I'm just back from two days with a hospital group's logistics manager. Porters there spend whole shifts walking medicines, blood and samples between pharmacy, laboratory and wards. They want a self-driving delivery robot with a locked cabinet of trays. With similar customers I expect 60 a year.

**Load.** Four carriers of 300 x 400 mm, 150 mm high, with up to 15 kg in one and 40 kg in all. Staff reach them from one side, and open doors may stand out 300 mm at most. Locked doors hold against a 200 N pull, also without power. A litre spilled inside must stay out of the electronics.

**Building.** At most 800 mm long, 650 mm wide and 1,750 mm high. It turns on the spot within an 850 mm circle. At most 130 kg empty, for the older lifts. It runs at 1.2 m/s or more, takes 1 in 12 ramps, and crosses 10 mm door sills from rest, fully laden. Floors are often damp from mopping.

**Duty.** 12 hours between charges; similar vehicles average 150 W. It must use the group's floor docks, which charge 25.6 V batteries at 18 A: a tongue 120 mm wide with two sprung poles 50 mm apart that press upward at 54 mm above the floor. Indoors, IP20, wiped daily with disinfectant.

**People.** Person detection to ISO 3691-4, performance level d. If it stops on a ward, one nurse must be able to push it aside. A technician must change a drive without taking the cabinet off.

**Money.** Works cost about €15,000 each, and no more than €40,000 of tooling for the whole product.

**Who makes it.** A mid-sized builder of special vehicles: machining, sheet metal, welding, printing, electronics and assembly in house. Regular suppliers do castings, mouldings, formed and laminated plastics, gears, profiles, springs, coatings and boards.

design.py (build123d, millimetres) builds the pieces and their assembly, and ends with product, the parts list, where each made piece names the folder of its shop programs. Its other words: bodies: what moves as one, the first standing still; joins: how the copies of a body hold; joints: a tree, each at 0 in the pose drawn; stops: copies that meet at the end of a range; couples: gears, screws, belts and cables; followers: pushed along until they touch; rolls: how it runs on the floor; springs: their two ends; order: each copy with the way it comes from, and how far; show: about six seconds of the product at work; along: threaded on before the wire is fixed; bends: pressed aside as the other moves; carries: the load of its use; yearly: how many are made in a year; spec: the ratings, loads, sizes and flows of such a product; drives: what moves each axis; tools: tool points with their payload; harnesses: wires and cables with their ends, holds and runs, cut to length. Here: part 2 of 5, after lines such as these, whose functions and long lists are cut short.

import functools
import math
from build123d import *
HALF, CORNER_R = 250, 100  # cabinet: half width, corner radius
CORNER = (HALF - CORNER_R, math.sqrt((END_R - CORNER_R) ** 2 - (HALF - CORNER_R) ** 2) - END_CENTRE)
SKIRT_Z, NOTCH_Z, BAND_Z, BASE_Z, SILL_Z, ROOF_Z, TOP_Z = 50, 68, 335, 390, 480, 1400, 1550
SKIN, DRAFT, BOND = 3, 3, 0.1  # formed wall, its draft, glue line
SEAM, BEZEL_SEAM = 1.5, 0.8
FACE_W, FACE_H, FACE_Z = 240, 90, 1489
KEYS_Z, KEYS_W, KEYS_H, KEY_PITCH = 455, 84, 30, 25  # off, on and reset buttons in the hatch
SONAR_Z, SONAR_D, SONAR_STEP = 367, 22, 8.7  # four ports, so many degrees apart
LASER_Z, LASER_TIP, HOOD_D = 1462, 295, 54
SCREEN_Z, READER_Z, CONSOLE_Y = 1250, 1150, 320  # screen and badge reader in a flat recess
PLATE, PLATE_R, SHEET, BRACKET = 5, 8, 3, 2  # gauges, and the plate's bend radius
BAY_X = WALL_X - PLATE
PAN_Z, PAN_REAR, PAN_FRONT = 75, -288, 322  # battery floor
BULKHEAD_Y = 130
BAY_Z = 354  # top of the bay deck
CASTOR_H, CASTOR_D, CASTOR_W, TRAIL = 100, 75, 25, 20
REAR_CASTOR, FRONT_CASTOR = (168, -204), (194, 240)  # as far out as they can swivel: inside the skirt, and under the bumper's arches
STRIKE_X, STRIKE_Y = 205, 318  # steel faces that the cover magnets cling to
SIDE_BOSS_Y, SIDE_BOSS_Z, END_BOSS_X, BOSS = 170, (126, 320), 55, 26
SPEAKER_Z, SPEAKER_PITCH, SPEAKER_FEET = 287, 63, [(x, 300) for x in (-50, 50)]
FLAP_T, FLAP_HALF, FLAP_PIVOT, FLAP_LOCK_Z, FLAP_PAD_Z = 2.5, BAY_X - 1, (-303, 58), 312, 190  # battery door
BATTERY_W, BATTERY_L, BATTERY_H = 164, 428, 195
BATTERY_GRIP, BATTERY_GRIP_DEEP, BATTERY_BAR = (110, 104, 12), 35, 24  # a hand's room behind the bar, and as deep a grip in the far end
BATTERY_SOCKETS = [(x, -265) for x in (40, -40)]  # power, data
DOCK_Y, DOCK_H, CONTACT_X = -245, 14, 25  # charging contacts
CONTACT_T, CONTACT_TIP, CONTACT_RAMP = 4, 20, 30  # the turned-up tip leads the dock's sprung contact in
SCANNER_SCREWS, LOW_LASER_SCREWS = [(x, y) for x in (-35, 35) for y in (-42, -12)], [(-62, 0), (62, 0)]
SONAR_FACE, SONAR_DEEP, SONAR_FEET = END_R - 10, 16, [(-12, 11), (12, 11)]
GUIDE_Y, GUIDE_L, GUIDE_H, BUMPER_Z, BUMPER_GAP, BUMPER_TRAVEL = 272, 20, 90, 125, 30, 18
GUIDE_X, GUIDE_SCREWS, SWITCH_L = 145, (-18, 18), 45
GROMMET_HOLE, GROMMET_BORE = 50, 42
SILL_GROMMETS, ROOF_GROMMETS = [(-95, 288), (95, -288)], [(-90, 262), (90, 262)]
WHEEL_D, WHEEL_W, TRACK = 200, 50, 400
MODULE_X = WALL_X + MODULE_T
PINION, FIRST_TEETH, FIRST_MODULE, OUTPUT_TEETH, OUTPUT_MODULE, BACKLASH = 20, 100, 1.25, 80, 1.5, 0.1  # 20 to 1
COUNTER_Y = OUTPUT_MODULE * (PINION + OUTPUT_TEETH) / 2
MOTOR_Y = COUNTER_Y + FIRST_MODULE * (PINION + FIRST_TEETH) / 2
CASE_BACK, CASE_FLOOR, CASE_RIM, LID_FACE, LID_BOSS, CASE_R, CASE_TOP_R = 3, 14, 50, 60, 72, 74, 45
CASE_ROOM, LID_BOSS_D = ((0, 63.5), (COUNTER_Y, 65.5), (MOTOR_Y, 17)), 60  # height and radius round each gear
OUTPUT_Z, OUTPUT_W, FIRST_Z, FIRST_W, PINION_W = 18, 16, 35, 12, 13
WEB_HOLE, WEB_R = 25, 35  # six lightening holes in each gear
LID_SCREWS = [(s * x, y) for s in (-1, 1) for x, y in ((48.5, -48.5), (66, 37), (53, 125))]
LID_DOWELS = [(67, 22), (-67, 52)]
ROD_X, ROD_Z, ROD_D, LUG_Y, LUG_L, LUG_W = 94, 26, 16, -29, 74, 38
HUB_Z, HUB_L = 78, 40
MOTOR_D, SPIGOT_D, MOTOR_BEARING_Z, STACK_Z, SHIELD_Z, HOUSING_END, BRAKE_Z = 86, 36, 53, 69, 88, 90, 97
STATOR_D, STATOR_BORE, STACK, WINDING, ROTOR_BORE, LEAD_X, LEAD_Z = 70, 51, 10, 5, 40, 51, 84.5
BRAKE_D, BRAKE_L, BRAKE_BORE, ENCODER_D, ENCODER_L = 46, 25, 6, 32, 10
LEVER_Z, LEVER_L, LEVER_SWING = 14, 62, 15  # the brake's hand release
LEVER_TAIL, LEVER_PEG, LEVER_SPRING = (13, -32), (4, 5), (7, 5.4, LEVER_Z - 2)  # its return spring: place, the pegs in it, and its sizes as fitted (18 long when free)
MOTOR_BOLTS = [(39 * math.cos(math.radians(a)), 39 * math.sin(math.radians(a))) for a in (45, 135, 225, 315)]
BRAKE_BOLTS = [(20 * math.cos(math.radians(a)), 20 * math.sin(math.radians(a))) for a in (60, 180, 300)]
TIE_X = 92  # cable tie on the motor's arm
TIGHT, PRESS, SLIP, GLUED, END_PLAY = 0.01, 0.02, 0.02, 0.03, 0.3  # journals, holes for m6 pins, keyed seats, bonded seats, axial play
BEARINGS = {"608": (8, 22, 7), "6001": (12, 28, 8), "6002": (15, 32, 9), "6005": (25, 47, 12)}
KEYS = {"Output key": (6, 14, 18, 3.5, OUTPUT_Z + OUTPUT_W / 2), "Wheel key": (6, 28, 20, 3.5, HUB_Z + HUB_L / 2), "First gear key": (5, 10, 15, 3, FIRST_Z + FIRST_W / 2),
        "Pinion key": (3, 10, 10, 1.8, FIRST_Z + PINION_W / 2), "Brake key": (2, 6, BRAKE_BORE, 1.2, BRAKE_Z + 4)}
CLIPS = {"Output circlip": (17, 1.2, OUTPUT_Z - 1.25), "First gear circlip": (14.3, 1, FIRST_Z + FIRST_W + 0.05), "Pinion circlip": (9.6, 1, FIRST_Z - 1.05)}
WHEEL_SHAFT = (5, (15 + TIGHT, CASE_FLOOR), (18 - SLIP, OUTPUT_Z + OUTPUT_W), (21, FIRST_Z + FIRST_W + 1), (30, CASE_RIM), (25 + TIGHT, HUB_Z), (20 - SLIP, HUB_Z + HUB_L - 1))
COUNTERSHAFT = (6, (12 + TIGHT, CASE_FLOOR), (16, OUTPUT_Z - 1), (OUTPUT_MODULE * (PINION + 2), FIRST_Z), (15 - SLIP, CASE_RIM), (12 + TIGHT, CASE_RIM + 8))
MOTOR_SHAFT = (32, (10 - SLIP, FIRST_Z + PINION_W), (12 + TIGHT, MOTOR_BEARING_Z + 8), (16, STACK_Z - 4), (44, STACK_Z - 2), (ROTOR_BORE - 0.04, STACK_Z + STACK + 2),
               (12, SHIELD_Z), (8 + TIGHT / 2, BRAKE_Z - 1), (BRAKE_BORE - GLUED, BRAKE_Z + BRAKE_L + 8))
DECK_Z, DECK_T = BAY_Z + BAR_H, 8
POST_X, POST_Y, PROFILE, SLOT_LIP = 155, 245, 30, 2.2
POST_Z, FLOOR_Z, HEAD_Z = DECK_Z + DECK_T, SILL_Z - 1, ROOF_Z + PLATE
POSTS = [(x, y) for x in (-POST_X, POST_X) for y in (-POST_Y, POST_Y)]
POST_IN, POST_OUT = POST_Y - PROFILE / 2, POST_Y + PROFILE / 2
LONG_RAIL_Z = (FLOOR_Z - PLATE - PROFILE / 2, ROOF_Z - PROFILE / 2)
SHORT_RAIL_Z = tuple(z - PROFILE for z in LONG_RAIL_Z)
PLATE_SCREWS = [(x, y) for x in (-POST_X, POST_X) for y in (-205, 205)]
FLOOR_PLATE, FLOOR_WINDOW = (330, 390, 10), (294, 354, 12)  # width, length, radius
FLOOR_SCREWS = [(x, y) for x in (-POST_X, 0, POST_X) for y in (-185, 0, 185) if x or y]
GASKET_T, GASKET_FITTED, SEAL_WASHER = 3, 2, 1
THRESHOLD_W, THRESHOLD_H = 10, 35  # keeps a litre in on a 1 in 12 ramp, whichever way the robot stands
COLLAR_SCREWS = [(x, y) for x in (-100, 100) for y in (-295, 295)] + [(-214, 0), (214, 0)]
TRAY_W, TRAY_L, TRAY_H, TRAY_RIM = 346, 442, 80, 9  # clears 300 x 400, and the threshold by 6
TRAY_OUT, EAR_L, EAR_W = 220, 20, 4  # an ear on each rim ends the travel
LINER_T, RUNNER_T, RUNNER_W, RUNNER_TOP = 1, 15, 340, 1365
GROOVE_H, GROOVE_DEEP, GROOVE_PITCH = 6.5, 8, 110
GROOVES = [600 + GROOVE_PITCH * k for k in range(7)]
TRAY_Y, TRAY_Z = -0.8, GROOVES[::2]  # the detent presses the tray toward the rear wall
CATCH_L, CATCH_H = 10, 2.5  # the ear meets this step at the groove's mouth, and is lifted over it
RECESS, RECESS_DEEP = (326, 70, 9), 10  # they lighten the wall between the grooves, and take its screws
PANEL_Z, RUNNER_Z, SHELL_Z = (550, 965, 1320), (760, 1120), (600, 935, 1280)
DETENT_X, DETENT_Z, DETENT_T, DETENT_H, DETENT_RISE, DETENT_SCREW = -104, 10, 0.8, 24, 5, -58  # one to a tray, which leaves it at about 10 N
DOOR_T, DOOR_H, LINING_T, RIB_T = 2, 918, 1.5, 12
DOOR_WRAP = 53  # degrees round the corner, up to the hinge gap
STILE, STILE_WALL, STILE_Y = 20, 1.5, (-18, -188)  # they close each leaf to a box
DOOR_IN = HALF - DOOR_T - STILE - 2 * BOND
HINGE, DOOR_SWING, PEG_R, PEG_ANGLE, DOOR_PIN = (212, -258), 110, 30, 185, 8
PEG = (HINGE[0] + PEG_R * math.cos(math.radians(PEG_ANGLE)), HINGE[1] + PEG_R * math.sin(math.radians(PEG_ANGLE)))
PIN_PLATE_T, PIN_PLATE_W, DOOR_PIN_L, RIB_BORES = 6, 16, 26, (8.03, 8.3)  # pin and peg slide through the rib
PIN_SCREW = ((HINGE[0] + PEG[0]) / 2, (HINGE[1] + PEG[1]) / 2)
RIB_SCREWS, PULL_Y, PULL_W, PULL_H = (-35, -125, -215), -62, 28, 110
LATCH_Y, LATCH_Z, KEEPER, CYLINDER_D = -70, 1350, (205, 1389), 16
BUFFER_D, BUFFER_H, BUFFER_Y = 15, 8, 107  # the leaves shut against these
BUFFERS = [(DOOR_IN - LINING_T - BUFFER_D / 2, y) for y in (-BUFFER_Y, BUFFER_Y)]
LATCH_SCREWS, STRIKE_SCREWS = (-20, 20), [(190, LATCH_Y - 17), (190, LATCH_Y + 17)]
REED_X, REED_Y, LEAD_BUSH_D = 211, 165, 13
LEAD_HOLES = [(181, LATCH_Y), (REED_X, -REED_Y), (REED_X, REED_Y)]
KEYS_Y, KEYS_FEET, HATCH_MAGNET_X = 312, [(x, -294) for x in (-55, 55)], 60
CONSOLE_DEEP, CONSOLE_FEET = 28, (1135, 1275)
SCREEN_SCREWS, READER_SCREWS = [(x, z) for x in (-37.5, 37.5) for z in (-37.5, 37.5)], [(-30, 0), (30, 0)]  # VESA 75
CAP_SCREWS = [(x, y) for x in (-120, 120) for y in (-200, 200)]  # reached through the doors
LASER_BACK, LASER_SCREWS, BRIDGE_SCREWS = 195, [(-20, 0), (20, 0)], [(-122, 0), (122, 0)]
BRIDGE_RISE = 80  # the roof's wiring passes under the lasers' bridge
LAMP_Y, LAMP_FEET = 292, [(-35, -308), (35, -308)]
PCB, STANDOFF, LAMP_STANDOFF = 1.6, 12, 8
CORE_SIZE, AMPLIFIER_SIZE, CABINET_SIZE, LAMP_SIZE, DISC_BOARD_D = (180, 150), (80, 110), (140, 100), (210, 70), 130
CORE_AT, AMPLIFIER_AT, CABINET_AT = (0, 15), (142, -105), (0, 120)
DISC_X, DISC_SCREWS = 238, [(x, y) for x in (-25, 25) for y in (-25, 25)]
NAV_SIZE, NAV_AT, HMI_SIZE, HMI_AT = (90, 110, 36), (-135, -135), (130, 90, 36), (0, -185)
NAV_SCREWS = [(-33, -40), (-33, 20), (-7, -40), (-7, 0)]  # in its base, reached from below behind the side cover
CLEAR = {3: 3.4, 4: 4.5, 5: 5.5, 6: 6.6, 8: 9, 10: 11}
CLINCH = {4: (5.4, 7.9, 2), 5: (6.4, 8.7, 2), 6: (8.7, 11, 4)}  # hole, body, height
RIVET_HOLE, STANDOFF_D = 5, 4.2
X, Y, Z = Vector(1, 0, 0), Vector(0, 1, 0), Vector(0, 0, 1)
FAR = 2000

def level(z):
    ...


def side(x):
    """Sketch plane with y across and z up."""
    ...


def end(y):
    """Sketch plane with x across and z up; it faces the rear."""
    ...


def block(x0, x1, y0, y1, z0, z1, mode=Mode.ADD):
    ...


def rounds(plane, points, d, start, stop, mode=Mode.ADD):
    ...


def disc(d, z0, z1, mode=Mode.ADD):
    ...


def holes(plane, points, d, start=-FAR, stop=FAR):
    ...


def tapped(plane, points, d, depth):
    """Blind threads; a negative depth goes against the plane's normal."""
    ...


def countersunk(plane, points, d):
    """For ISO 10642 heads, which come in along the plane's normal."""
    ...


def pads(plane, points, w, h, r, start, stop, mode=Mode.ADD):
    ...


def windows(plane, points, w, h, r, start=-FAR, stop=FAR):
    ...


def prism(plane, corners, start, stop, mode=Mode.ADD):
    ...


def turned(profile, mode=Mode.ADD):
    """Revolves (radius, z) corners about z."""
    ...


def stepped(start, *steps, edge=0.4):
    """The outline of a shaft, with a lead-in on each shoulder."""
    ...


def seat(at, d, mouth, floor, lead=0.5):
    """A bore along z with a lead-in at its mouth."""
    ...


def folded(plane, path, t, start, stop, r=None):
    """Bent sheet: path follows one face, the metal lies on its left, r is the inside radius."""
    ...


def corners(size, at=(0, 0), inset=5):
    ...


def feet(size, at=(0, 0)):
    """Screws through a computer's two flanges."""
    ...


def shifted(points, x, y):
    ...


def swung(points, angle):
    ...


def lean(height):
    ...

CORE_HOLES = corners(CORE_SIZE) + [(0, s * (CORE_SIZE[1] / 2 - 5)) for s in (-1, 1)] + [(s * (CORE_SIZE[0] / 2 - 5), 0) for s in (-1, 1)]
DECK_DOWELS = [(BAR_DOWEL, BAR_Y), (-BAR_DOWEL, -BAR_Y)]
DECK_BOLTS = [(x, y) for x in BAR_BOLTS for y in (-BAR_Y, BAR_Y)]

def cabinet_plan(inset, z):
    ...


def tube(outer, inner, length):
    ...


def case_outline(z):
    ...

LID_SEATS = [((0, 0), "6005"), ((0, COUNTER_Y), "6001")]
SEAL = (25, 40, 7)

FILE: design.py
def make_gear_lid():
    # The gears run in grease, and a film of flange sealant lies under the lid
    with BuildPart() as lid:
        extrude(case_outline(CASE_RIM), LID_FACE - CASE_RIM)
        disc(LID_BOSS_D, LID_FACE, LID_BOSS)
        for at, size in LID_SEATS:
            _, outer, width = BEARINGS[size]
            seat(at, outer + GLUED, CASE_RIM, CASE_RIM + width + END_PLAY)
        disc(SEAL[1], CASE_RIM, LID_BOSS, Mode.SUBTRACT)
        seat((0, 0), SEAL[1], LID_BOSS, LID_BOSS - SEAL[2])
        holes(level(CASE_RIM + BEARINGS["6001"][2] + END_PLAY), [(0, COUNTER_Y)], 23, 0, 0.3)
        seat((0, MOTOR_Y), SPIGOT_D, LID_FACE, CASE_RIM)
        holes(Plane.XY, LID_SCREWS, CLEAR[5])
        holes(Plane.XY, LID_DOWELS, 5.03)
        holes(Plane.XY, shifted(MOTOR_BOLTS, 0, MOTOR_Y), 4)
    return lid.part


def keyway(name):
    width, length, shaft, depth, z = KEYS[name]
    windows(Plane.YZ, [(0, z)], width, length, width / 2, shaft / 2 - depth, shaft / 2 + 1)


def clip_groove(name):
    d, t, z = CLIPS[name]
    turned([(d / 2, z - 0.05), (d, z - 0.05), (d, z + t + 0.05), (d / 2, z + t + 0.05)], Mode.SUBTRACT)


def teeth(module, count, z):
    """Involute spur teeth of 20 degrees, the first on +x."""
    pitch, pressure = module * count / 2, math.radians(20)
    base, root, tip = pitch * math.cos(pressure), pitch - 1.25 * module, pitch + module
    low = max(base, root)

    def point(r, tooth, hand):
        roll = math.acos(base / max(r, base))
        half = (math.pi * module / 2 - BACKLASH) / (2 * pitch) + math.tan(pressure) - pressure - math.tan(roll) + roll
        return Vector(r, 0).rotate(Axis.Z, 360 * tooth / count + hand * math.degrees(half))

    edges = []
    for k in range(count):
        for hand in (-1, 1):
            edges.append(Edge.make_three_point_arc(*(point(r, k, hand) for r in (low, (low + tip) / 2, tip))))
            if low > root:
                edges.append(Edge.make_line(point(root, k, hand), point(low, k, hand)))
        edges += [Edge.make_line(point(tip, k, -1), point(tip, k, 1)), Edge.make_line(point(root, k, 1), point(root, k + 1, -1))]
    return Face(Wire(edges)).moved(Pos(0, 0, z))


def hub_keyway(key):
    """Width, and reach from the axis."""
    width, _, shaft, depth, _ = KEYS[key]
    return width, shaft / 2 - depth + width + 0.2


def spur_gear(module, count, width, key):
    slot, reach = hub_keyway(key)
    with BuildPart() as gear:
        extrude(teeth(module, count, 0), width, dir=Z)
        seat((0, 0), KEYS[key][2], width, 0, 0.4)
        seat((0, 0), KEYS[key][2], 0, width, 0.4)
        block(0, reach, -slot / 2, slot / 2, 0, width, Mode.SUBTRACT)
        if count > PINION:
            with PolarLocations(WEB_R, 6, 30):
                Hole(WEB_HOLE / 2)
    return gear.part


def make_output_gear():
    return spur_gear(OUTPUT_MODULE, OUTPUT_TEETH, OUTPUT_W, "Output key")


def make_first_gear():
    return spur_gear(FIRST_MODULE, FIRST_TEETH, FIRST_W, "First gear key")


def make_motor_pinion():
    return spur_gear(FIRST_MODULE, PINION, PINION_W, "Pinion key")


def make_wheel_shaft():
    with BuildPart() as shaft:
        turned(stepped(*WHEEL_SHAFT))
        clip_groove("Output circlip")
        keyway("Output key")
        keyway("Wheel key")
        tapped(level(WHEEL_SHAFT[-1][1]), [(0, 0)], 8, -20)
    return shaft.part


def make_countershaft():
    with BuildPart() as shaft:
        turned(stepped(*COUNTERSHAFT))
        with BuildSketch(level(OUTPUT_Z - 1)):
            Circle(OUTPUT_MODULE * PINION)
            add(teeth(OUTPUT_MODULE, PINION, 0), mode=Mode.SUBTRACT)
        extrude(amount=FIRST_Z - OUTPUT_Z + 1, mode=Mode.SUBTRACT)
        clip_groove("First gear circlip")
        keyway("First gear key")
    return shaft.part


def make_motor_shaft():
    with BuildPart() as shaft:
        turned(stepped(*MOTOR_SHAFT))
        clip_groove("Pinion circlip")
        keyway("Pinion key")
        keyway("Brake key")
    return shaft.part


HOUSING_OUTSIDE = stepped(CASE_RIM + 1, (SPIGOT_D - 0.03, LID_FACE), (MOTOR_D, HOUSING_END))[1:-1]
HOUSING_INSIDE = [(STATOR_D / 2 + 0.425, HOUSING_END), (STATOR_D / 2 + 0.025, HOUSING_END - 0.4), (STATOR_D / 2 + 0.025, STACK_Z), (34, STACK_Z), (34, LID_FACE + 3),
                  (14.4, LID_FACE + 3), (14 + GLUED / 2, LID_FACE + 2.6), (14 + GLUED / 2, MOTOR_BEARING_Z), (12, MOTOR_BEARING_Z), (12, CASE_RIM + 1)]
SHIELD_OUTSIDE = stepped(SHIELD_Z, (STATOR_D - SLIP, HOUSING_END), (MOTOR_D, BRAKE_Z))[1:-1]
SHIELD_INSIDE = [(9, BRAKE_Z), (9, SHIELD_Z + 7 + END_PLAY), (11 + GLUED / 2, SHIELD_Z + 7 + END_PLAY), (11 + GLUED / 2, SHIELD_Z + 0.4), (11.4, SHIELD_Z)]


def make_motor_housing():
    with BuildPart() as housing:
        turned(HOUSING_OUTSIDE + HOUSING_INSIDE)
        holes(Plane.XY, MOTOR_BOLTS, CLEAR[4])
        block(0, MOTOR_D, -4, 4, LEAD_Z - 3.5, HOUSING_END, Mode.SUBTRACT)  # the stator's leads leave here
    return housing.part


def make_end_shield():
    """Steel, because the brake's disc rubs on it."""
    with BuildPart() as shield:
        turned(SHIELD_OUTSIDE + SHIELD_INSIDE)
        holes(Plane.XY, MOTOR_BOLTS, CLEAR[4])
        holes(Plane.XY, BRAKE_BOLTS, 3)
    return shield.part


def make_cable_arm():
    with BuildPart() as arm:
        with BuildSketch() as outline:
            Polygon((19, -35), (34, -35), (48, -19), (TIE_X + 8, -19), (TIE_X + 8, 19), (48, 19), (34, 35), (19, 35), align=None)
            Circle(BRAKE_D / 2 + 3, mode=Mode.SUBTRACT)
            with Locations((40, 0)):  # the stator's leads rise through the fork
                SlotOverall(84, 18, mode=Mode.SUBTRACT)
        extrude(amount=BRACKET)
        holes(Plane.XY, MOTOR_BOLTS[::3], CLEAR[4])
        windows(Plane.XY, [(TIE_X, -5), (TIE_X, 5)], 6, 2.5, 1.25)
    return arm.part


# ---- Cabinet frame and compartment

def make_cabinet_deck():
    with BuildPart() as deck:
        extrude(cabinet_plan(22, 0), DECK_T)
        windows(Plane.XY, [(0, 0)], 390, 400, 20)
        countersunk(Plane.XY, POSTS, 8)
        holes(Plane.XY, DECK_BOLTS, CLINCH[6][0])
        holes(Plane.XY, DECK_DOWELS, 6.2)
        holes(Plane.XY, COLLAR_SCREWS + KEYS_FEET, 4)
    return deck.part


def profile_outline():
    """30 x 30 with four 8 mm slots."""
    h = PROFILE / 2
    slot = [(h, h - 1), (h, 4.1), (h - SLOT_LIP, 4.1), (h - SLOT_LIP, 8.25), (10, 8.25), (6, 4.25)]
    return [p for a in (0, 90, 180, 270) for p in swung([(x, -y) for x, y in slot] + slot[::-1], a)]


def make_post():
    with BuildPart() as post:
        prism(Plane.XY, profile_outline(), POST_Z, ROOF_Z)
        holes(Plane.XY, [(0, 0)], 6.8)
        holes(level(POST_Z), [(0, 0)], 8, 0, 20)
        holes(Plane.XZ, [(0, z) for z in LONG_RAIL_Z], 8.2)
        holes(Plane.YZ, [(0, z) for z in SHORT_RAIL_Z], 8.2)
        holes(Plane.XZ, [(0, z) for z in PANEL_Z], 6)
        holes(Plane.YZ, [(0, z) for z in SHELL_Z], 6)
    return post.part


def rail(half):
    with BuildPart() as bar:
        prism(Plane.XY, profile_outline(), -half, half)
        holes(Plane.XY, [(0, 0)], 6.8)
        for s in (-1, 1):
            holes(level(s * half), [(0, 0)], 8, 0, -s * 23)
    return bar.part


def make_long_rail():
    return rail(POST_IN)


def make_short_rail():
    return rail(POST_X - PROFILE / 2)


def door_plate():
    """What sill and roof share: the outline, the hinge bores and the slots that stop the doors."""
    extrude(cabinet_plan(5, 0), PLATE)
    holes(Plane.XY, PLATE_SCREWS, CLEAR[5])
    holes(Plane.XY, BUFFERS, 4)
    holes(Plane.XY, [HINGE, (HINGE[0], -HINGE[1])], 10)
    with BuildSketch() as slots:
        for s in (1, -1):
            with BuildLine(mode=Mode.PRIVATE) as way:
                CenterArc((HINGE[0], s * HINGE[1]), PEG_R, s * (PEG_ANGLE + 4), -s * (DOOR_SWING + 3.5))
            SlotArc(way.wire(), DOOR_PIN + 0.6)
    extrude(slots.sketch, PLATE, dir=Z, mode=Mode.SUBTRACT)


def make_sill():
    with BuildPart() as sill:
        door_plate()
        windows(Plane.XY, POSTS, PROFILE + 1, PROFILE + 1, 1)
        windows(Plane.XY, [(0, 0)], *FLOOR_WINDOW)
        holes(Plane.XY, FLOOR_SCREWS, 5)
        holes(Plane.XY, SILL_GROMMETS, GROMMET_HOLE)
    return sill.part


def make_floor_plate():
    """Comes out through the doors, and opens the payload bay with its boards, fuses and plugs."""
    with BuildPart() as plate:
        pads(Plane.XY, [(0, 0)], *FLOOR_PLATE, 0, PLATE)
        holes(Plane.XY, FLOOR_SCREWS, CLEAR[5])
    return plate.part


def make_floor_gasket():
    """Closed-cell EPDM, squeezed by a third between floor plate and sill."""
    with BuildPart() as gasket:
        pads(Plane.XY, [(0, 0)], *FLOOR_PLATE, 0, GASKET_T)
        windows(Plane.XY, [(0, 0)], *FLOOR_WINDOW)
        holes(Plane.XY, FLOOR_SCREWS, CLEAR[5])
    return gasket.part


THRESHOLD_HALF = POST_IN - LINER_T - BOND


def make_threshold():
    """It and the liner are bedded on the sill in adhesive sealant, and make a tub that holds 4.2 litres when level."""
    with BuildPart() as bar:
        block(0, THRESHOLD_W, -THRESHOLD_HALF, THRESHOLD_HALF, 0, THRESHOLD_H)
    return bar.part


def make_roof():
    with BuildPart() as roof:
        door_plate()
        holes(Plane.XY, CAP_SCREWS + BRIDGE_SCREWS, 6)
        windows(Plane.XY, STRIKE_SCREWS, 9, 5, 2.5)  # the strike is set to the bolt
        holes(Plane.XY, LAMP_FEET + swung(LAMP_FEET, 180) + feet(HMI_SIZE, HMI_AT), 4)
        holes(Plane.XY, corners(CABINET_SIZE, CABINET_AT), STANDOFF_D)
        holes(Plane.XY, ROOF_GROMMETS, GROMMET_HOLE)
        holes(Plane.XY, LEAD_HOLES, LEAD_BUSH_D)
    return roof.part


def make_liner():
    back, front = -TRAY_W / 2 - 0.2 - LINER_T, RUNNER_W / 2 + THRESHOLD_W
    with BuildPart() as liner:
        folded(Plane.XY, [(front, POST_IN), (back, POST_IN), (back, -POST_IN), (front, -POST_IN)], LINER_T, FLOOR_Z, ROOF_Z - PROFILE - 1)
        holes(Plane.XZ, [(x, z) for x in (-POST_X, POST_X) for z in PANEL_Z + RUNNER_Z], 7)
    return liner.part


RUNNER_HOLES = [(x, z) for x in (-POST_X, POST_X) for z in PANEL_Z + RUNNER_Z]
RECESSES = [(0, z - GROOVE_PITCH / 2 + 7) for z in (*GROOVES, GROOVES[-1] + GROOVE_PITCH)]
DETENTS = [(DETENT_X, z + DETENT_Z) for z in TRAY_Z]
DETENT_WINDOWS, DETENT_WINDOW, DETENT_HOLES = shifted(DETENTS, -15, 0), (68, DETENT_H + 1, 4), shifted(DETENTS, DETENT_SCREW, 0)
CATCH_X, TRACK_R = RUNNER_W / 2 - CATCH_L, 1.5


@functools.cache
def grooved_wall():
    """Lies on its back; y is the height above the floor."""
    with BuildPart() as wall:
        block(-RUNNER_W / 2, RUNNER_W / 2, FLOOR_Z, RUNNER_TOP, 0, RUNNER_T)
        windows(level(RUNNER_T), RECESSES, *RECESS, 0, -RECESS_DEEP)
        with BuildSketch(level(RUNNER_T)):  # grooves for the rims
            with Locations(*[(0, z + GROOVE_H / 2) for z in GROOVES]):
                Rectangle(RUNNER_W, GROOVE_H)
        extrude(amount=-GROOVE_DEEP, mode=Mode.SUBTRACT)
        with BuildSketch(level(RUNNER_T)):  # deeper tracks for the ears, each with a square catch, its relief and a ramp from outside
            with Locations(*[(CATCH_X, z) for z in GROOVES]):
                RectangleRounded(CATCH_X - DETENT_X, GROOVE_H, TRACK_R, align=(Align.MAX, Align.MIN))
                with Locations((-TRACK_R, CATCH_H / 2)):
                    SlotCenterToCenter(CATCH_H, 2 * TRACK_R, rotation=90)
                Polygon((-2 * TRACK_R, CATCH_H), (CATCH_L / 2, CATCH_H), (CATCH_L, 0), (CATCH_L, GROOVE_H), (-2 * TRACK_R, GROOVE_H), align=None)
        extrude(amount=-GROOVE_DEEP - EAR_W, mode=Mode.SUBTRACT)
        holes(Plane.XY, RUNNER_HOLES, 6.5)
    return wall.part


def make_runner_wall():
    with BuildPart() as wall:
        add(grooved_wall())
        with BuildSketch(level(RUNNER_T)):  # seats for the detents
            with Locations(*DETENT_HOLES):
                Rectangle(40, DETENT_WINDOW[1])
        extrude(amount=-GROOVE_DEEP, mode=Mode.SUBTRACT)
        windows(Plane.XY, DETENT_WINDOWS, *DETENT_WINDOW)  # the detents give way into these
        holes(Plane.XY, DETENT_HOLES, 4)
    return wall.part


def make_rear_runner_wall():
    with BuildPart() as wall:
        mirror(grooved_wall(), Plane.YZ)
    return wall.part


def make_tray_detent():
    with BuildPart() as detent:
        folded(Plane.XZ, [(DETENT_SCREW - 8, 0), (-9, 0), (0, DETENT_RISE), (9, 0)], DETENT_T, -DETENT_H / 2, DETENT_H / 2, 4)
        holes(Plane.XY, [(DETENT_SCREW, 0)], CLEAR[3])
    return detent.part


@functools.cache
def tray_body(inset):
    with BuildPart() as body:
        for z in (inset - TRAY_H, SKIN):
            edge = TRAY_RIM + inset - lean(z)
            with BuildSketch(level(z)):
                RectangleRounded(TRAY_W - 2 * edge, TRAY_L - 2 * edge, 29 - edge)
        loft()
        fillet(body.edges().group_by(Axis.Z)[0], 7 - inset)
    return body.part


TRAY_NOTCH = shifted([(-12, 2), (0, -3.3), (12, 2)], DETENT_X, TRAY_L / 2)  # the detent still presses here
EAR_R = 1.5


def make_tray():
    with BuildPart() as tray:
        add(tray_body(0))
        with BuildSketch() as rim:
            RectangleRounded(TRAY_W, TRAY_L, 20)
            with Locations((CATCH_X - TRAY_OUT - 0.1, 0)):
                Rectangle(EAR_L, TRAY_L + 2 * EAR_W, align=(Align.MAX, Align.CENTER))
            fillet([v for v in rim.vertices() if DETENT_X < v.X < 0 and abs(v.Y) < TRAY_L / 2 + 1], EAR_R)
            for s in (-1, 1):
                Polygon(*[(x, s * y) for x, y in TRAY_NOTCH[::s]], align=None, mode=Mode.SUBTRACT)
        extrude(amount=SKIN)
        add(tray_body(SKIN), mode=Mode.SUBTRACT)
        fillet(tray.faces().sort_by(Axis.Z)[-1].inner_wires()[0].edges(), SKIN)
    return tray.part


# ---- Door leaf, drawn as the rear one from its lower edge; the front leaf is the same, upside down

def make_plain_skin():
    with BuildPart() as skin:
        folded(Plane.XY, [(HALF, -CORNER[1]), (HALF, -SEAM), (DOOR_IN, -SEAM)], DOOR_T, 0, DOOR_H)
        with BuildSketch(end(-CORNER[1])):
            with Locations((HALF - DOOR_T / 2, DOOR_H / 2)):
                Rectangle(DOOR_T, DOOR_H)
        revolve(axis=Axis((CORNER[0], -CORNER[1], 0), -Z), revolution_arc=DOOR_WRAP)
        windows(Plane.YZ, [(PULL_Y, DOOR_H / 2)], PULL_W, PULL_H, 8)
    return skin.part


def make_latch_skin():
    with BuildPart() as skin:
        add(make_plain_skin())
        holes(Plane.YZ, [(LATCH_Y, LATCH_Z - SILL_Z)], CYLINDER_D + 1)
    return skin.part


def make_door_stile():
    with BuildPart() as stile:
        with BuildSketch(level(RIB_T + 1)):
            RectangleRounded(STILE, STILE, 2 * STILE_WALL)
            RectangleRounded(STILE - 2 * STILE_WALL, STILE - 2 * STILE_WALL, STILE_WALL, mode=Mode.SUBTRACT)
        extrude(amount=DOOR_H - 2 * (RIB_T + 1))
    return stile.part


def make_door_rib():
    inner = CORNER_R - DOOR_T - BOND
    with BuildPart() as rib:
        with BuildSketch() as outline:
            with Locations((CORNER[0], 0)):
                SlotCenterToCenter(2 * CORNER[1], 2 * inner, rotation=90)
            tail = [(DOOR_IN, HINGE[1] + 11), (HINGE[0] - 6, HINGE[1] + 11), (PEG[0] - 9, PEG[1] + 9), (PEG[0] - 9, PEG[1] - 9), (HINGE[0] - 4, HINGE[1] - 19)]
            Polygon((HALF, HINGE[1] - 19), (HALF, -7), (DOOR_IN, -7), *tail, align=None, mode=Mode.INTERSECT)
            fillet([outline.vertices().sort_by_distance((*p, 0))[0] for p in tail[:4]], 6)
        extrude(amount=RIB_T)
        holes(Plane.XY, [HINGE], RIB_BORES[0])
        holes(Plane.XY, [PEG], RIB_BORES[1])
        holes(Plane.XY, [PIN_SCREW], 5)
        tapped(side(DOOR_IN), [(y, RIB_T / 2) for y in RIB_SCREWS], 4, 10)
    return rib.part


def make_pin_plate():
    """Carries hinge pin and stop peg through the rib; with its screw out it draws both, and the leaf comes away"""
    with BuildPart() as plate:
        pads(Plane.XY, [(PEG_R / 2, 0)], PEG_R + PIN_PLATE_W, PIN_PLATE_W, PIN_PLATE_W / 2, 0, PIN_PLATE_T)
        holes(Plane.XY, [(0, 0), (PEG_R, 0)], DOOR_PIN - PRESS)
        holes(Plane.XY, [(PEG_R / 2, 0)], CLEAR[5])
    return plate.part


def door_lining():
    block(DOOR_IN - LINING_T, DOOR_IN, HINGE[1], -SEAM, 0, DOOR_H)
    windows(Plane.YZ, [(HINGE[1], 0), (HINGE[1], DOOR_H)], 36, 2 * RIB_T + 4, 2)
    holes(Plane.YZ, [(y, z) for y in RIB_SCREWS for z in (RIB_T / 2, DOOR_H - RIB_T / 2)], CLEAR[4])


def make_latch_lining():
    with BuildPart() as lining:
        door_lining()
        holes(Plane.YZ, [(LATCH_Y + y, LATCH_Z - SILL_Z) for y in LATCH_SCREWS], CLINCH[4][0])
        holes(Plane.YZ, [(LATCH_Y, LATCH_Z - SILL_Z)], CYLINDER_D + 1)
    return lining.part


def make_plain_lining():
    with BuildPart() as lining:
        door_lining()
    return lining.part


def make_door_strip():
    """On the front leaf; the latched leaf shuts over it"""
    with BuildPart() as strip:
        pads(side(DOOR_IN - LINING_T), [(-7, DOOR_H / 2)], 40, DOOR_H - 8, 3, -BRACKET, 0)
    return strip.part


def make_door_pull():
    with BuildPart() as cup:
        pads(Plane.XY, [(0, 0)], PULL_W + 30, PULL_H + 14, 8, 0, HALF - DOOR_T - BOND - DOOR_IN)
        windows(Plane.XY, [(0, 0)], PULL_W + 18, PULL_H + 2, 6, 2, FAR)
    return cup.part


# ---- Cabinet brackets

def make_button_bracket():
    with BuildPart() as bracket:
        folded(Plane.YZ, [(-KEYS_Y, KEYS_Z + 16), (-KEYS_Y, POST_Z), (28 - KEYS_Y, POST_Z)], BRACKET, -73, 73)
        holes(Plane.XZ, [(k * KEY_PITCH, KEYS_Z) for k in (-1, 0, 1)], 16.2)
        holes(Plane.XY, KEYS_FEET, CLEAR[4])
    return bracket.part


CONSOLE_BACK = CONSOLE_Y - SKIN - 0.5 - CONSOLE_DEEP

def make_console_bracket():
    half = [(POST_X + 15, POST_OUT), (POST_X - 25, POST_OUT), (POST_X - 25, CONSOLE_BACK - BRACKET)]
    with BuildPart() as bracket:
        folded(Plane.XY, [(-x, y) for x, y in half] + half[::-1], BRACKET, CONSOLE_FEET[0] - 15, CONSOLE_FEET[1] + 25)
        holes(Plane.XZ, [(x, z) for x in (-POST_X, POST_X) for z in CONSOLE_FEET], 6.5)
        holes(Plane.XZ, shifted(SCREEN_SCREWS, 0, SCREEN_Z) + shifted(READER_SCREWS, 0, READER_Z), CLEAR[4])
        windows(Plane.XZ, [(0, READER_Z)], 30, 24, 6)
    return bracket.part


BRIDGE_Z = HEAD_Z + BRIDGE_RISE + SHEET


def make_laser_bridge():
    with BuildPart() as bridge:
        folded(Plane.XZ, [(LASER_BACK, LASER_Z - 12), (LASER_BACK, BRIDGE_Z), (-LASER_BACK, BRIDGE_Z), (-LASER_BACK, LASER_Z - 12)], SHEET, -30, 30, 4)
        holes(Plane.YZ, shifted(LASER_SCREWS, 0, LASER_Z), 5)  # play for aiming the lasers
        holes(Plane.XY, BRIDGE_SCREWS, CLINCH[5][0])
    return bridge.part


def make_lamp_bracket():
    with BuildPart() as bracket:
        folded(Plane.YZ, [(-LAMP_Y - 25, HEAD_Z), (-LAMP_Y, HEAD_Z), (-LAMP_Y, FACE_Z)], BRACKET, -50, 50)
        pads(end(-LAMP_Y), [(0, FACE_Z)], LAMP_SIZE[0] + 6, LAMP_SIZE[1] + 6, 5, 0, BRACKET)
        holes(Plane.XZ, corners(LAMP_SIZE, (0, FACE_Z)), STANDOFF_D)
        holes(Plane.XY, LAMP_FEET, CLEAR[4])
        windows(Plane.XZ, [(0, HEAD_Z + 25)], 40, 26, 8)  # way for the lamp's lead
    return bracket.part


# ---- Bare boards

def board(size, screws=None):
    with BuildPart() as laminate:
        pads(Plane.XY, [(0, 0)], *size, 3, 0, PCB)
        holes(Plane.XY, screws or corners(size), 3.2)
    return laminate.part


def make_core_board():
    return board(CORE_SIZE, CORE_HOLES)


def make_amplifier_board():
    return board(AMPLIFIER_SIZE)


def make_cabinet_board():
    return board(CABINET_SIZE)


def make_face_light_board():
    return board(LAMP_SIZE)


def make_disc_light_board():
    with BuildPart() as laminate:
        disc(DISC_BOARD_D, 0, PCB)
        holes(Plane.XY, DISC_SCREWS, 3.2)
    return laminate.part


# ---- Standard parts

def hexagon(flats, z0, z1, mode=Mode.ADD):
    with BuildSketch(level(z0)) as outline:
        RegularPolygon(flats / 2, 6, major_radius=False)
    extrude(outline.sketch, z1 - z0, mode=mode)


@functools.cache
def screw(name):
    standard, size = name.split()
    d, length = map(int, size[1:].split("x"))
    shank = [(0, -length), (0.39 * d, -length), (d / 2, 0.11 * d - length)]
    with BuildPart() as part:
        if standard == "ISO4762":
            r, top, key = {3: 2.75, 4: 3.5, 5: 4.25, 6: 5, 8: 6.5}[d], d, {3: 2.5, 4: 3, 5: 4, 6: 5, 8: 6}[d]
            turned([*shank, (d / 2, 0), (r, 0), (r, 0.9 * d), (r - 0.1 * d, d), (0, d)])
        else:
            key = {3: 2, 4: 2.5, 5: 3, 6: 4, 8: 5}[d]
            if standard == "ISO10642":
                top = 0
                turned([*shank, (d / 2, -0.62 * d), (1.12 * d, 0), (0, 0)])
            else:
                r, top = {3: 2.85, 4: 3.8, 5: 4.75, 6: 5.25, 8: 7}[d], 0.55 * d
                with BuildSketch(Plane.XZ):
                    with BuildLine():
                        Polyline((0.45 * r, top), (0, top), *shank, (d / 2, 0), (r, 0), (r, 0.15 * top))
                        RadiusArc((r, 0.15 * top), (0.45 * r, top), -1.2 * r)
                    make_face()
                revolve(axis=Axis.Z)
        hexagon(key, top - 0.45 * d, top, Mode.SUBTRACT)
    return part.part


def lock_nut(d, flats, height):
    with BuildPart() as nut:
        hexagon(flats, 0, height)
        disc(0.92 * flats, height, height + 0.3 * d)
        holes(Plane.XY, [(0, 0)], d)
    return nut.part


def clinch_nut(d):
    hole, outer, height = CLINCH[d]
    with BuildPart() as nut:
        turned([(d / 2, -0.9), (hole / 2, -0.9), (hole / 2, 0), (outer / 2, 0), (outer / 2, height), (d / 2, height)])
    return nut.part


def pin(d, length):
    with BuildPart() as dowel:
        turned(stepped(0, (d, length), edge=0.3))
    return dowel.part


def insert(d, length):
    with BuildPart() as brass:
        disc(d + 1, -length, 0)
        holes(Plane.XY, [(0, 0)], d)
    return brass.part


def shoulder_screw(d, length, thread, thread_length):
    with BuildPart() as part:
        turned(stepped(-length - thread_length, (thread, -length), (d - 0.03, 0), (1.6 * d, 0.7 * d), edge=0.2))
        hexagon(d / 2, 0.3 * d, 0.7 * d, Mode.SUBTRACT)
    return part.part


def make_rivet():
    grip = PLATE + SHEET
    with BuildPart() as rivet:
        turned([(0, 0.6), (1.5, 0.6), (1.5, 2), (3.2, 1.6), (5, 0.7), (5, 0), (2.4, 0), (2.4, -grip), (3.5, -grip), (3.5, -grip - 2), (2.6, -grip - 4.8), (0, -grip - 5.5)])
    return rivet.part


def make_battery_pad():
    with BuildPart() as pad:
        disc(20, -3, 0)
    return pad.part


def make_buffer_stud():
    with BuildPart() as stud:
        turned(stepped(-6, (4, 0), (BUFFER_D - 4, 1), edge=0.2))
    return stud.part


def make_door_buffer():
    with BuildPart() as rubber:
        turned(stepped(0, (BUFFER_D, BUFFER_H)))
        add(make_buffer_stud(), mode=Mode.SUBTRACT)
    return rubber.part


SLOT_NUT_T = 5.5


def make_slot_nut():
    half = [(3.9, 1.2), (3.9, 0), (6.5, 0), (6.5, -3), (4, -SLOT_NUT_T)]
    with BuildPart() as nut:
        prism(Plane.YZ, shifted([(-y, z) for y, z in half] + half[::-1], 0, -SLOT_LIP), -8, 12)
        with Locations((9, 0, 0.5 - SLOT_LIP - SLOT_NUT_T)):
            Sphere(1.75)  # the sprung ball presses on the slot's floor, so the nut stays where it is set
        holes(Plane.XY, [(0, 0)], 5)
    return nut.part


PILLAR = BASE_Z - SKIN - BAY_Z


def standoff(d, length):
    with BuildPart() as pillar:
        hexagon(8, 0, length)
        disc(d, -6, 0)
        holes(level(length), [(0, 0)], d, 0, -10)
    return pillar.part


def inner_ring(size):
    bore, outer, width = BEARINGS[size]
    return tube(bore + 0.32 * (outer - bore), bore, width)


def outer_ring(size):
    bore, outer, width = BEARINGS[size]
    with BuildPart() as ring:
        turned(stepped(0, (outer, width), edge=0.3))
        holes(Plane.XY, [(0, 0)], bore + 0.32 * (outer - bore) + 0.6)
    return ring.part


def key(name):
    width, length = KEYS[name][:2]
    with BuildPart() as part:
        pads(Plane.YZ, [(0, 0)], width, length, width / 2, 0, width)
    return part.part


def circlip(name):
    d, t, _ = CLIPS[name]
    with BuildPart() as clip:
        rounds(Plane.XY, [(0.04 * d, 0)], 1.22 * d, 0, t)
        rounds(Plane.XY, [(-d / 2 - 1.5, y) for y in (-2.4, 2.4)], 3.6, 0, t)
        holes(Plane.XY, [(0, 0)], d)
        holes(Plane.XY, [(-d / 2 - 1.5, y) for y in (-2.4, 2.4)], 1.5)
        block(-d, 0, -0.8, 0.8, 0, t, Mode.SUBTRACT)
    return clip.part


def make_shaft_seal():
    r, outer, w = SEAL[0] / 2, SEAL[1] / 2, SEAL[2]
    with BuildPart() as seal:
        turned([(outer - 0.5, 0), (outer, 0.7), (outer, w - 0.7), (outer - 0.5, w), (outer - 2, w), (outer - 2, 2), (r + 2.1, 2), (r + 2.5, w - 1), (r + 1.6, w - 0.4), (r, 5), (r + 1.4, 2), (r + 1.5, 0)])
    return seal.part


def make_hinge_bush():
    with BuildPart() as bush:
        turned([(4.02, -4.5), (4.7, -4.5), (5, -3.7), (5, 0), (7.5, 0), (7.5, 1), (4.02, 1)])
    return bush.part


def make_lead_bush():
    r = LEAD_BUSH_D / 2
    with BuildPart() as bush:
        turned([(r - 1, -4.8), (r - 0.3, -4.8), (r, -4), (r, 0), (r + 1.5, 0), (r + 1.5, 1.5), (r - 0.3, 1.5), (r - 1, 0.8)])
    return bush.part


def grommet(panel):
    bore, hole = GROMMET_BORE / 2, GROMMET_HOLE / 2
    with BuildPart() as ring:
        turned([(bore, -2.5), (hole + 4, -2.5), (hole + 4, 0), (hole, 0), (hole, panel), (hole + 4, panel), (hole + 4, panel + 2.5), (bore, panel + 2.5)])
        rims = ring.edges().filter_by(GeomType.CIRCLE).group_by(Axis.Z)
        fillet(rims[0] + rims[-1], 1.5)
    return ring.part


MOUNT_H = 5


def make_tie_mount():
    with BuildPart() as mount:
        pads(Plane.XY, [(0, 0)], 19, 19, 2, 0, 1.5)
        block(-5, 5, -4, 4, 1.5, MOUNT_H)
        block(-2.5, 2.5, -4, 4, 1.5, MOUNT_H - 1.5, Mode.SUBTRACT)
    return mount.part


# ---- Bought units of the drive

def make_motor_stator():
    with BuildPart() as stack:
        disc(STATOR_D, 0, STACK)
        holes(Plane.XY, [(0, 0)], STATOR_BORE)
        with PolarLocations(STATOR_BORE / 2, 18):
            Box(2.4, 1.2, 2 * STACK, mode=Mode.SUBTRACT)
    return stack.part


def make_motor_windings():
    with BuildPart() as windings:
        for z in (-WINDING, STACK):
            turned(stepped(z, (STATOR_D - 4, z + WINDING), edge=1))
        holes(Plane.XY, [(0, 0)], STATOR_BORE + 2.6)
        with Locations((0, 0, -WINDING), (0, 0, STACK + WINDING)):
            with PolarLocations(30, 18, 10):
                Box(9, 1, 1.5 * WINDING, mode=Mode.SUBTRACT)
    return windings.part


def make_hall_board():
    top = STACK + WINDING
    with BuildPart() as sensors:
        disc(64, top, top + 1.2)
        holes(Plane.XY, [(0, 0)], STATOR_BORE + 1)
        block(-STATOR_D, 0, -STATOR_D, STATOR_D, 0, FAR, Mode.SUBTRACT)
        block(30, LEAD_X, -3, 3, top, top + 2.5)  # sleeved phase and sensor leads
    return sensors.part


def make_motor_rotor():
    with BuildPart() as rotor:
        disc(STATOR_BORE - 1.2, -2, STACK + 2)
        holes(Plane.XY, [(0, 0)], ROTOR_BORE)
        with PolarLocations(STATOR_BORE / 2, 20):
            Box(6, 0.5, 4 * STACK, mode=Mode.SUBTRACT)
    return rotor.part


LEVER_STOP_Z = LEVER_Z + swung([(LEVER_TAIL[0] + LEVER_PEG[0] / 2, -LEVER_PEG[1])], -LEVER_SWING)[0][1]


def make_brake_body():
    with BuildPart() as brake:
        turned(stepped(6.6, (BRAKE_D, BRAKE_L)))
        disc(BRAKE_D - 0.5, 4, 6.5)  # armature, sprung onto the disc
        rounds(Plane.XY, BRAKE_BOLTS, 5, 0, 7.5)
        rounds(Plane.XZ, [(0, LEVER_Z)], 4, -BRAKE_D / 2 - 6, BRAKE_D / 2 + 6)  # pivots of the hand release
        block(-BRAKE_D / 2 - 5, 0, -4, 4, LEVER_Z - 7, LEVER_Z - 4)  # the lever rests on this
        rounds(Plane.XY, [LEVER_TAIL], LEVER_SPRING[0] + 2, 0, 2)  # seat of the return spring
        block(LEVER_TAIL[0] - 3, LEVER_TAIL[0] + 2, LEVER_TAIL[1], BRAKE_BOLTS[2][1], 0, 2)
        rounds(Plane.XY, [LEVER_TAIL], LEVER_PEG[0], 2, LEVER_STOP_Z)  # the pegs meet at the end of the swing
        holes(Plane.XY, [(0, 0)], 11.5)
        holes(Plane.XY, BRAKE_BOLTS, 3.2)
    return brake.part


def make_brake_lever():
    """Pulled outward behind the side cover, it draws the armature off while it is held. It has no catch: let go, it springs back and the brake grips."""
    with BuildPart() as lever:
        disc(BRAKE_D + 10, -4, 4)
        block(4, BRAKE_D, -BRAKE_D, BRAKE_D, -4, 4, Mode.SUBTRACT)
        rounds(Plane.YZ, [(0, 0)], 5, -LEVER_L, 0)
        rounds(Plane.YZ, [(0, 0)], 10, -LEVER_L, 16 - LEVER_L)
        block(0, LEVER_TAIL[0] + 4, LEVER_TAIL[1] - 4, LEVER_TAIL[1] + 2.5, 0, 4)  # the tail bears on the return spring
        block(2.5, LEVER_TAIL[0] + 4, LEVER_TAIL[1], LEVER_TAIL[1] + 6, 0, 4)
        rounds(Plane.XY, [LEVER_TAIL], LEVER_PEG[0], -LEVER_PEG[1], 0)
        holes(Plane.XY, [(0, 0)], BRAKE_D + 6)
        holes(Plane.XZ, [(0, 0)], 4.1)
    return lever.part


def make_brake_disc():
    with BuildPart() as rotor:
        disc(33, 0, 4)
        disc(10.5, 0, 8)
        holes(Plane.XY, [(0, 0)], BRAKE_BORE + 0.03)
        block(0, BRAKE_BORE / 2 + 1, -1, 1, 0, 8, Mode.SUBTRACT)
    return rotor.part


def make_encoder_body():
    with BuildPart() as encoder:
        disc(BRAKE_D, 0, 1)
        disc(ENCODER_D, 1, ENCODER_L)
        disc(21, 0, ENCODER_L - 1, Mode.SUBTRACT)
        holes(Plane.XY, BRAKE_BOLTS, 3.2)
    return encoder.part


def make_encoder_ring():
    return tube(20, BRAKE_BORE, 6)


RIM_D = 140


def make_wheel_hub():
    foot = HUB_Z + MODULE_X - TRACK / 2
    slot, reach = hub_keyway("Wheel key")
    with BuildPart() as hub:
        turned([(10, foot), (19, foot), (19, -3), (RIM_D / 2 - 4, -3), (RIM_D / 2 - 4, -22), (RIM_D / 2, -22), (RIM_D / 2, 22), (RIM_D / 2 - 4, 22), (RIM_D / 2 - 4, 3), (19, 3),
                (19, foot + HUB_L), (10, foot + HUB_L)])
        block(0, reach, -slot / 2, slot / 2, -WHEEL_W, WHEEL_W, Mode.SUBTRACT)
        with PolarLocations(43, 5):
            Hole(14)
    return hub.part


def make_drive_tyre():
    with BuildPart() as tyre:
        disc(WHEEL_D, -WHEEL_W / 2, WHEEL_W / 2)
        fillet(tyre.edges().filter_by(GeomType.CIRCLE), 14)
        holes(Plane.XY, [(0, 0)], RIM_D)
    return tyre.part


CASTOR_AXLE = (-TRAIL, CASTOR_D / 2 - CASTOR_H)


def make_castor_head():
    with BuildPart() as head:
        turned([(0, -9.9), (9.6, -9.9), (9.6, -7.9), (7.1, -7.9), (7.1, -5), (22, -5), (22, -2), (20, 0), (5, 0), (5, 19), (4, 20), (0, 20)])
    return head.part


def make_castor_fork():
    y, z = CASTOR_AXLE
    with BuildPart() as fork:
        disc(44, -7.7, -5.2)
        for x in (-17, 14.5):
            prism(side(x), [(15, -5.2), (-15, -5.2), (y - 10, z + 2), (y + 8.5, z - 5.5)], 0, 2.5)
            rounds(side(x), [CASTOR_AXLE], 21, 0, 2.5)
        rounds(Plane.YZ, [CASTOR_AXLE], 8, -20, 20)
        disc(14.4, -8, -5, Mode.SUBTRACT)
    return fork.part


def make_castor_wheel():
    with BuildPart() as wheel:
        rounds(Plane.YZ, [CASTOR_AXLE], CASTOR_D, -CASTOR_W / 2, CASTOR_W / 2)
        fillet(wheel.edges().filter_by(GeomType.CIRCLE), 5)
        for s in (-1, 1):
            holes(Plane.YZ, [CASTOR_AXLE], 55, 6 * s, CASTOR_W * s)
        rounds(Plane.YZ, [CASTOR_AXLE], 18, -14.3, 14.3)
        holes(Plane.YZ, [CASTOR_AXLE], 8.2)
    return wheel.part


# ---- Bought electrics and fittings

def make_battery():
    rear, top = BULKHEAD_Y - BATTERY_L, PAN_Z + BATTERY_H
    with BuildPart() as battery:
        pads(Plane.XY, [(0, rear + BATTERY_L / 2)], BATTERY_W, BATTERY_L, 10, PAN_Z + 4, top)
        fillet(battery.edges().group_by(Axis.Z)[-1], 5)
        for x in (-76, 64):  # runners
            block(x, x + 12, rear + 12, BULKHEAD_Y - 12, PAN_Z, PAN_Z + 4)
        pads(Plane.XY, [(0, rear + BATTERY_L / 2)], 2 * BAY_X - 1, BATTERY_L - 40, 10, 200, 230)  # guide ribs
        w, h, r = BATTERY_GRIP
        windows(end(rear), [(0, FLAP_PAD_Z)], w, h, r, 0, -BATTERY_GRIP_DEEP)
        windows(end(BULKHEAD_Y), [(0, FLAP_PAD_Z + h / 4)], w, h / 2, r, 0, BATTERY_GRIP_DEEP)
        nose = FLAP_T + 3 - STRIKE_Y  # the handle meets the door's pad
        pads(Plane.YZ, [((nose + rear) / 2, FLAP_PAD_Z)], rear - nose, BATTERY_BAR, 5, -w / 2, w / 2)
        for x in (-w / 2 - 15, w / 2):
            block(x, x + 15, nose, rear, FLAP_PAD_Z - BATTERY_BAR / 2, FLAP_PAD_Z + BATTERY_BAR / 2)
        windows(level(top), BATTERY_SOCKETS[:1], 37, 17, 1, 0, -8.5)
        pads(level(top), BATTERY_SOCKETS[:1], 2, 18, 0.5, -8.5, 0)  # wall between the poles
        holes(level(top), BATTERY_SOCKETS[1:], 12, 0, -7)
        rounds(level(top), BATTERY_SOCKETS[1:], 6, -7, 0)
    return battery.part


SCANNER_SOCKETS = [(x, 60) for x in (-30, 35)]  # supply, stop outputs and wheel encoders; network


def make_safety_scanner():
    with BuildPart() as scanner:
        disc(102, 0, 95)
        pads(Plane.XY, [(0, -26)], 102, 58, 3, 0, 95)
        turned([(0, 95), (38, 95), (46, 140), (47, 140), (47, 149), (44, 152), (0, 152)])
        holes(Plane.XY, SCANNER_SCREWS, 5, 0, 11)
        holes(end(-55), SCANNER_SOCKETS, 16, 0, -9)
        rounds(end(-55), SCANNER_SOCKETS, 10, -9, 0)
    return scanner.part


def make_low_laser():
    with BuildPart() as laser:
        pads(Plane.XY, [(0, 0)], 138, 20, 4, -3, 0)
        pads(Plane.XY, [(0, 0)], 56, 48, 6, -15, 0)
        turned([(0, -15), (22, -15), (20, -32), (0, -32)])
        holes(Plane.XY, LOW_LASER_SCREWS, CLEAR[4])
    return laser.part


def make_side_laser():
    with BuildPart() as laser:
        turned([(0, 45), (HOOD_D / 2, 45), (HOOD_D / 2 - 2, LASER_TIP - LASER_BACK), (0, LASER_TIP - LASER_BACK)])
        fillet(laser.edges().filter_by(GeomType.CIRCLE).sort_by(Axis.Z)[-1], 5)
        pads(Plane.XY, [(0, 0)], 60, 60, 6, 0, 45)
        holes(Plane.XY, LASER_SCREWS, 4, 0, 9)
    return laser.part


def make_sonar():
    """A sender and a receiver; the origin lies on the deck, under their faces."""
    z = SONAR_Z - BAY_Z
    with BuildPart() as sonar:
        block(-44, 44, 6, SONAR_DEEP, 0, 2 * z)
        rounds(Plane.XZ, [(-30, z), (30, z)], SONAR_D + 3, -6, 0)
        holes(Plane.XZ, [(-30, z), (30, z)], SONAR_D - 4, -0.8, 0)
        holes(Plane.XY, SONAR_FEET, 4, 0, 9)
    return sonar.part


def make_speaker():
    with BuildPart() as speaker:
        pads(Plane.XY, [(0, 0)], 78, 78, 9, 0, 1)
        turned([(0, 0), (35.5, 0), (28, -20), (24, -20), (25, -23), (25, -31), (24, -34), (0, -34)])
        turned([(0, 1), (33, 1), (10, -14), (6, -11.5), (0, -10.5)], Mode.SUBTRACT)
        holes(Plane.XY, corners((SPEAKER_PITCH, SPEAKER_PITCH), inset=0), 4)
    return speaker.part


def make_bumper_switch():
    with BuildPart() as switch:
        disc(10, -SWITCH_L, 6)
        hexagon(12, 0, 4)
        disc(4.1, -30, 6, Mode.SUBTRACT)
    return switch.part


NAV_PORTS = {"power": (-38, 12, 12), "link": (-14, 12, 12), "scanner": (12, 14, 14), "network": (36, 14, 14)}  # place along the face, width, height
HMI_PORTS = {"aerial 1": (-57, 9, 9), "network": (-38, 14, 14), "link": (-14, 12, 12), "video": (12, 21, 10), "touch": (37, 17, 9), "aerial 2": (57, 9, 9)}
PORT_Z = 16


def receptacle(face, at, wide, high, depth):
    """A socket's mouth, with the insert that carries its contacts."""
    windows(face, [at], wide, high, 1, 0, depth)
    pads(face, [at], wide - 7, high - 7, 0.5, 0, depth)


def computer(size, face, ports, inward):
    w, length, h = size
    with BuildPart() as case:
        pads(Plane.XY, [(0, 0)], w, length, 3, 0, h)
        with Locations((0, 0, h)):
            with GridLocations(8, 0, w // 8 - 1, 1):
                Box(5, length, 12, mode=Mode.SUBTRACT)  # cooling fins
        for place, wide, high in ports.values():
            receptacle(face, (place, PORT_Z), wide, high, inward)
    return case.part


def make_navigation_computer():
    with BuildPart() as case:
        add(computer(NAV_SIZE, side(NAV_SIZE[0] / 2), NAV_PORTS, -13))
        holes(Plane.XY, NAV_SCREWS, 4, 0, 9)
    return case.part


def make_cabinet_computer():
    with BuildPart() as case:
        add(computer(HMI_SIZE, end(HMI_SIZE[1] / 2), HMI_PORTS, 13))
        pads(Plane.XY, [(0, 0)], HMI_SIZE[0] - 16, HMI_SIZE[1] + 24, 3, 0, 2)
        holes(Plane.XY, feet(HMI_SIZE), CLEAR[4])
    return case.part


def make_aerial():
    with BuildPart() as aerial:
        turned([(0, 0), (16, 0), (16, 9), (5, 16), (4, 100), (2, 102), (0, 102)])
    return aerial.part


SCREEN_H, SCREEN_PORTS = 114, {"video": (50, 21, 10), "touch": (76, 13, 12)}


def make_touchscreen():
    with BuildPart() as screen:
        pads(Plane.XZ, [(0, 0)], 180, SCREEN_H, 4, -CONSOLE_DEEP, 0)
        holes(Plane.XZ, SCREEN_SCREWS, 4, -8, 0)
        for x, wide, high in SCREEN_PORTS.values():
            receptacle(level(SCREEN_H / 2), (x, 9), wide, high, -10)
    return screen.part


def make_badge_reader():
    with BuildPart() as reader:
        pads(Plane.XZ, [(0, 0)], 86, 50, 8, -CONSOLE_DEEP, 0)
        holes(Plane.XZ, READER_SCREWS, 4, -8, 0)
    return reader.part


def make_stop_body():
    with BuildPart() as stop:
        turned(stepped(-13, (22, 0), (29.5, 11), edge=0.8))
        disc(18.3, 5, 11, Mode.SUBTRACT)
    return stop.part


def make_stop_head():
    with BuildPart() as head:
        disc(40, 17, 31)
        fillet(head.edges().group_by(Axis.Z)[-1], 9)
        disc(18, 10.2, 17)
    return head.part


def make_stop_contacts():
    with BuildPart() as contacts:
        pads(Plane.XY, [(0, 0)], 29.5, 29.5, 2, -19, -13)
        pads(Plane.XY, [(-5, 0), (5, 0)], 9.7, 38, 1, -47, -19)
    return contacts.part


def panel_nut(d, flats, height):
    with BuildPart() as nut:
        hexagon(flats, -height, 0)
        holes(Plane.XY, [(0, 0)], d)
    return nut.part


BUTTON_DEEP = 34


def button_body(d):
    with BuildPart() as barrel:
        turned(stepped(6 - BUTTON_DEEP, (d - 2, -16), (d, 0), (d + 3, 2), edge=0.5))
        disc(d - 4.3, -3, 2, Mode.SUBTRACT)
        for x in (-4, 3.5):  # solder tags
            block(x, x + 0.5, -1.4, 1.4, -BUTTON_DEEP, 6 - BUTTON_DEEP)
    return barrel.part


def button_cap(d):
    with BuildPart() as cap:
        turned(stepped(-0.5, (d - 4.5, 2.3), edge=0.25))
    return cap.part


def make_lock_barrel():
    with BuildPart() as barrel:
        disc(19, -19.8, 0)
        block(-8, 8, -10, 10, -20, 0, Mode.INTERSECT)
        turned(stepped(0, (23, 3)))
        holes(Plane.XY, [(0, 0)], 12.2)
    return barrel.part


def make_lock_plug():
    with BuildPart() as plug:
        disc(12, -20, 3)
        block(-3, 3, -3, 3, -23, -20)
        block(-1, 1, -4, 4, -10, 3, Mode.SUBTRACT)
    return plug.part


def make_lock_cam():
    with BuildPart() as cam:
        pads(Plane.XY, [(0, 18.5)], 16, 53, 8, -22, -20)
        block(-3, 3, -3, 3, -23, -20, Mode.SUBTRACT)
    return cam.part


def make_electric_strike():
    with BuildPart() as strike:
        block(174, KEEPER[0] + 5, -23, 23, ROOF_Z - 28, ROOF_Z)
        block(188, FAR, -10, 10, 0, ROOF_Z - 6, Mode.SUBTRACT)
        rounds(Plane.XZ, [KEEPER], 2.5, -10, 10)
        holes(level(ROOF_Z), shifted(STRIKE_SCREWS, 0, -LATCH_Y), 4, 0, -9)
    return strike.part


def make_strike_keeper():
    with BuildPart() as keeper:
        pads(Plane.XZ, [(KEEPER[0], KEEPER[1] - 7)], 5, 19, 2.5, -9.8, 9.8)
        holes(Plane.XZ, [KEEPER], 2.6)
    return keeper.part


LATCH_FACE, BOLT_X = DOOR_IN - LINING_T, KEEPER[0] - 3


def make_latch_case():
    with BuildPart() as case:
        pads(side(LATCH_FACE), [(0, 0)], 52, 38, 3, -3, 0)
        block(BOLT_X - 16, LATCH_FACE, -12, 12, -19, 19)
        block(BOLT_X - 12.1, BOLT_X + 0.1, -8.1, 8.1, -12, 19, Mode.SUBTRACT)
        holes(Plane.YZ, [(y, 0) for y in LATCH_SCREWS], CLEAR[4])
        rounds(Plane.YZ, [(0, 0)], CYLINDER_D, LATCH_FACE, HALF)  # a key draws the bolt when there is no power
        block(HALF - 15, HALF, -1, 1, -4, 4, Mode.SUBTRACT)
    return case.part


def make_latch_bolt():
    with BuildPart() as bolt:
        prism(Plane.XZ, [(BOLT_X - 12, 0), (BOLT_X, 0), (BOLT_X, 33), (BOLT_X - 1, 33), (BOLT_X - 12, 21)], -8, 8)  # bevelled, so the door slams shut
    return bolt.part


def make_door_switch():
    with BuildPart() as reed:
        pads(Plane.XY, [(0, 0)], 14, 32, 2, -10, 0)
    return reed.part


# ---- Where each copy stands

HERE, ABOUT = Location(), Rot(0, 0, 180)


def on(plane, points=((0, 0),), flip=False):
    """Places on a plane, z along its normal or against it."""
    return [plane.location * Pos(*p) * Rot(180 * flip, 0, 0) for p in points]


def each(outer, inner):
    return [a * b for a in outer for b in inner]


def both(*places):
    """As given, and turned round the robot's axis."""
    return each([HERE, ABOUT], places)


def four(heights, flip):
    """A boss at each height, on both hands and both ends; upside down it serves the other hand."""
    return both(*[Pos(0, 0, z) * turn for z in heights for turn in (HERE, flip)])


def on_walls(x, points, inward=False):
    return on(side(x), points, inward) + on(side(-x), points, not inward)


MODULES = both(Plane((MODULE_X, 0, WHEEL_D / 2), Y, X).location)


def drive(z=0, y=0, points=((0, 0),), flip=False, turn=0):
    return each(MODULES, [p * Rot(0, 0, turn) for p in on(level(z), shifted(points, 0, y), flip)])


def on_rods(y, down=False):
    return each(MODULES, [Plane((x, y, ROD_Z), X if down else -X, -Y if down else Y).location for x in (-ROD_X, ROD_X)])


MESH = 180 / PINION  # the countershaft stands half a tooth on
FIRST_MESH = 180 / PINION - MESH * FIRST_TEETH / PINION % (360 / PINION)
SHAFT_OF = {"Output": (0, 0), "Wheel": (0, 0), "First": (COUNTER_Y, MESH), "Pinion": (MOTOR_Y, FIRST_MESH), "Brake": (MOTOR_Y, FIRST_MESH)}
BEARING_AT = {"Wheel case bearing": ("6002", WHEEL_SHAFT[0], 0), "Wheel lid bearing": ("6005", CASE_RIM, 0), "Counter case bearing": ("6001", COUNTERSHAFT[0], COUNTER_Y),
              "Counter lid bearing": ("6001", CASE_RIM, COUNTER_Y), "Motor front bearing": ("6001", MOTOR_BEARING_Z, MOTOR_Y), "Motor rear bearing": ("608", SHIELD_Z, MOTOR_Y)}
CASTORS = [(s * x, y) for s in (1, -1) for x, y in (REAR_CASTOR, FRONT_CASTOR)]
OUTRIGGERS = each([Pos(0, REAR_CASTOR[1])], [HERE, ABOUT])
BUMPER_SIDES = [Pos(0, 0, BUMPER_Z), Pos(0, 0, BUMPER_Z) * Rot(0, 180, 0)]
CONTACTS = [Pos(x, DOCK_Y, PAN_Z - SHEET - DOCK_H - CONTACT_T) for x in (CONTACT_X, -CONTACT_X)]
SIDE_BOSSES = four(SIDE_BOSS_Z, Rot(180, 0, 0))
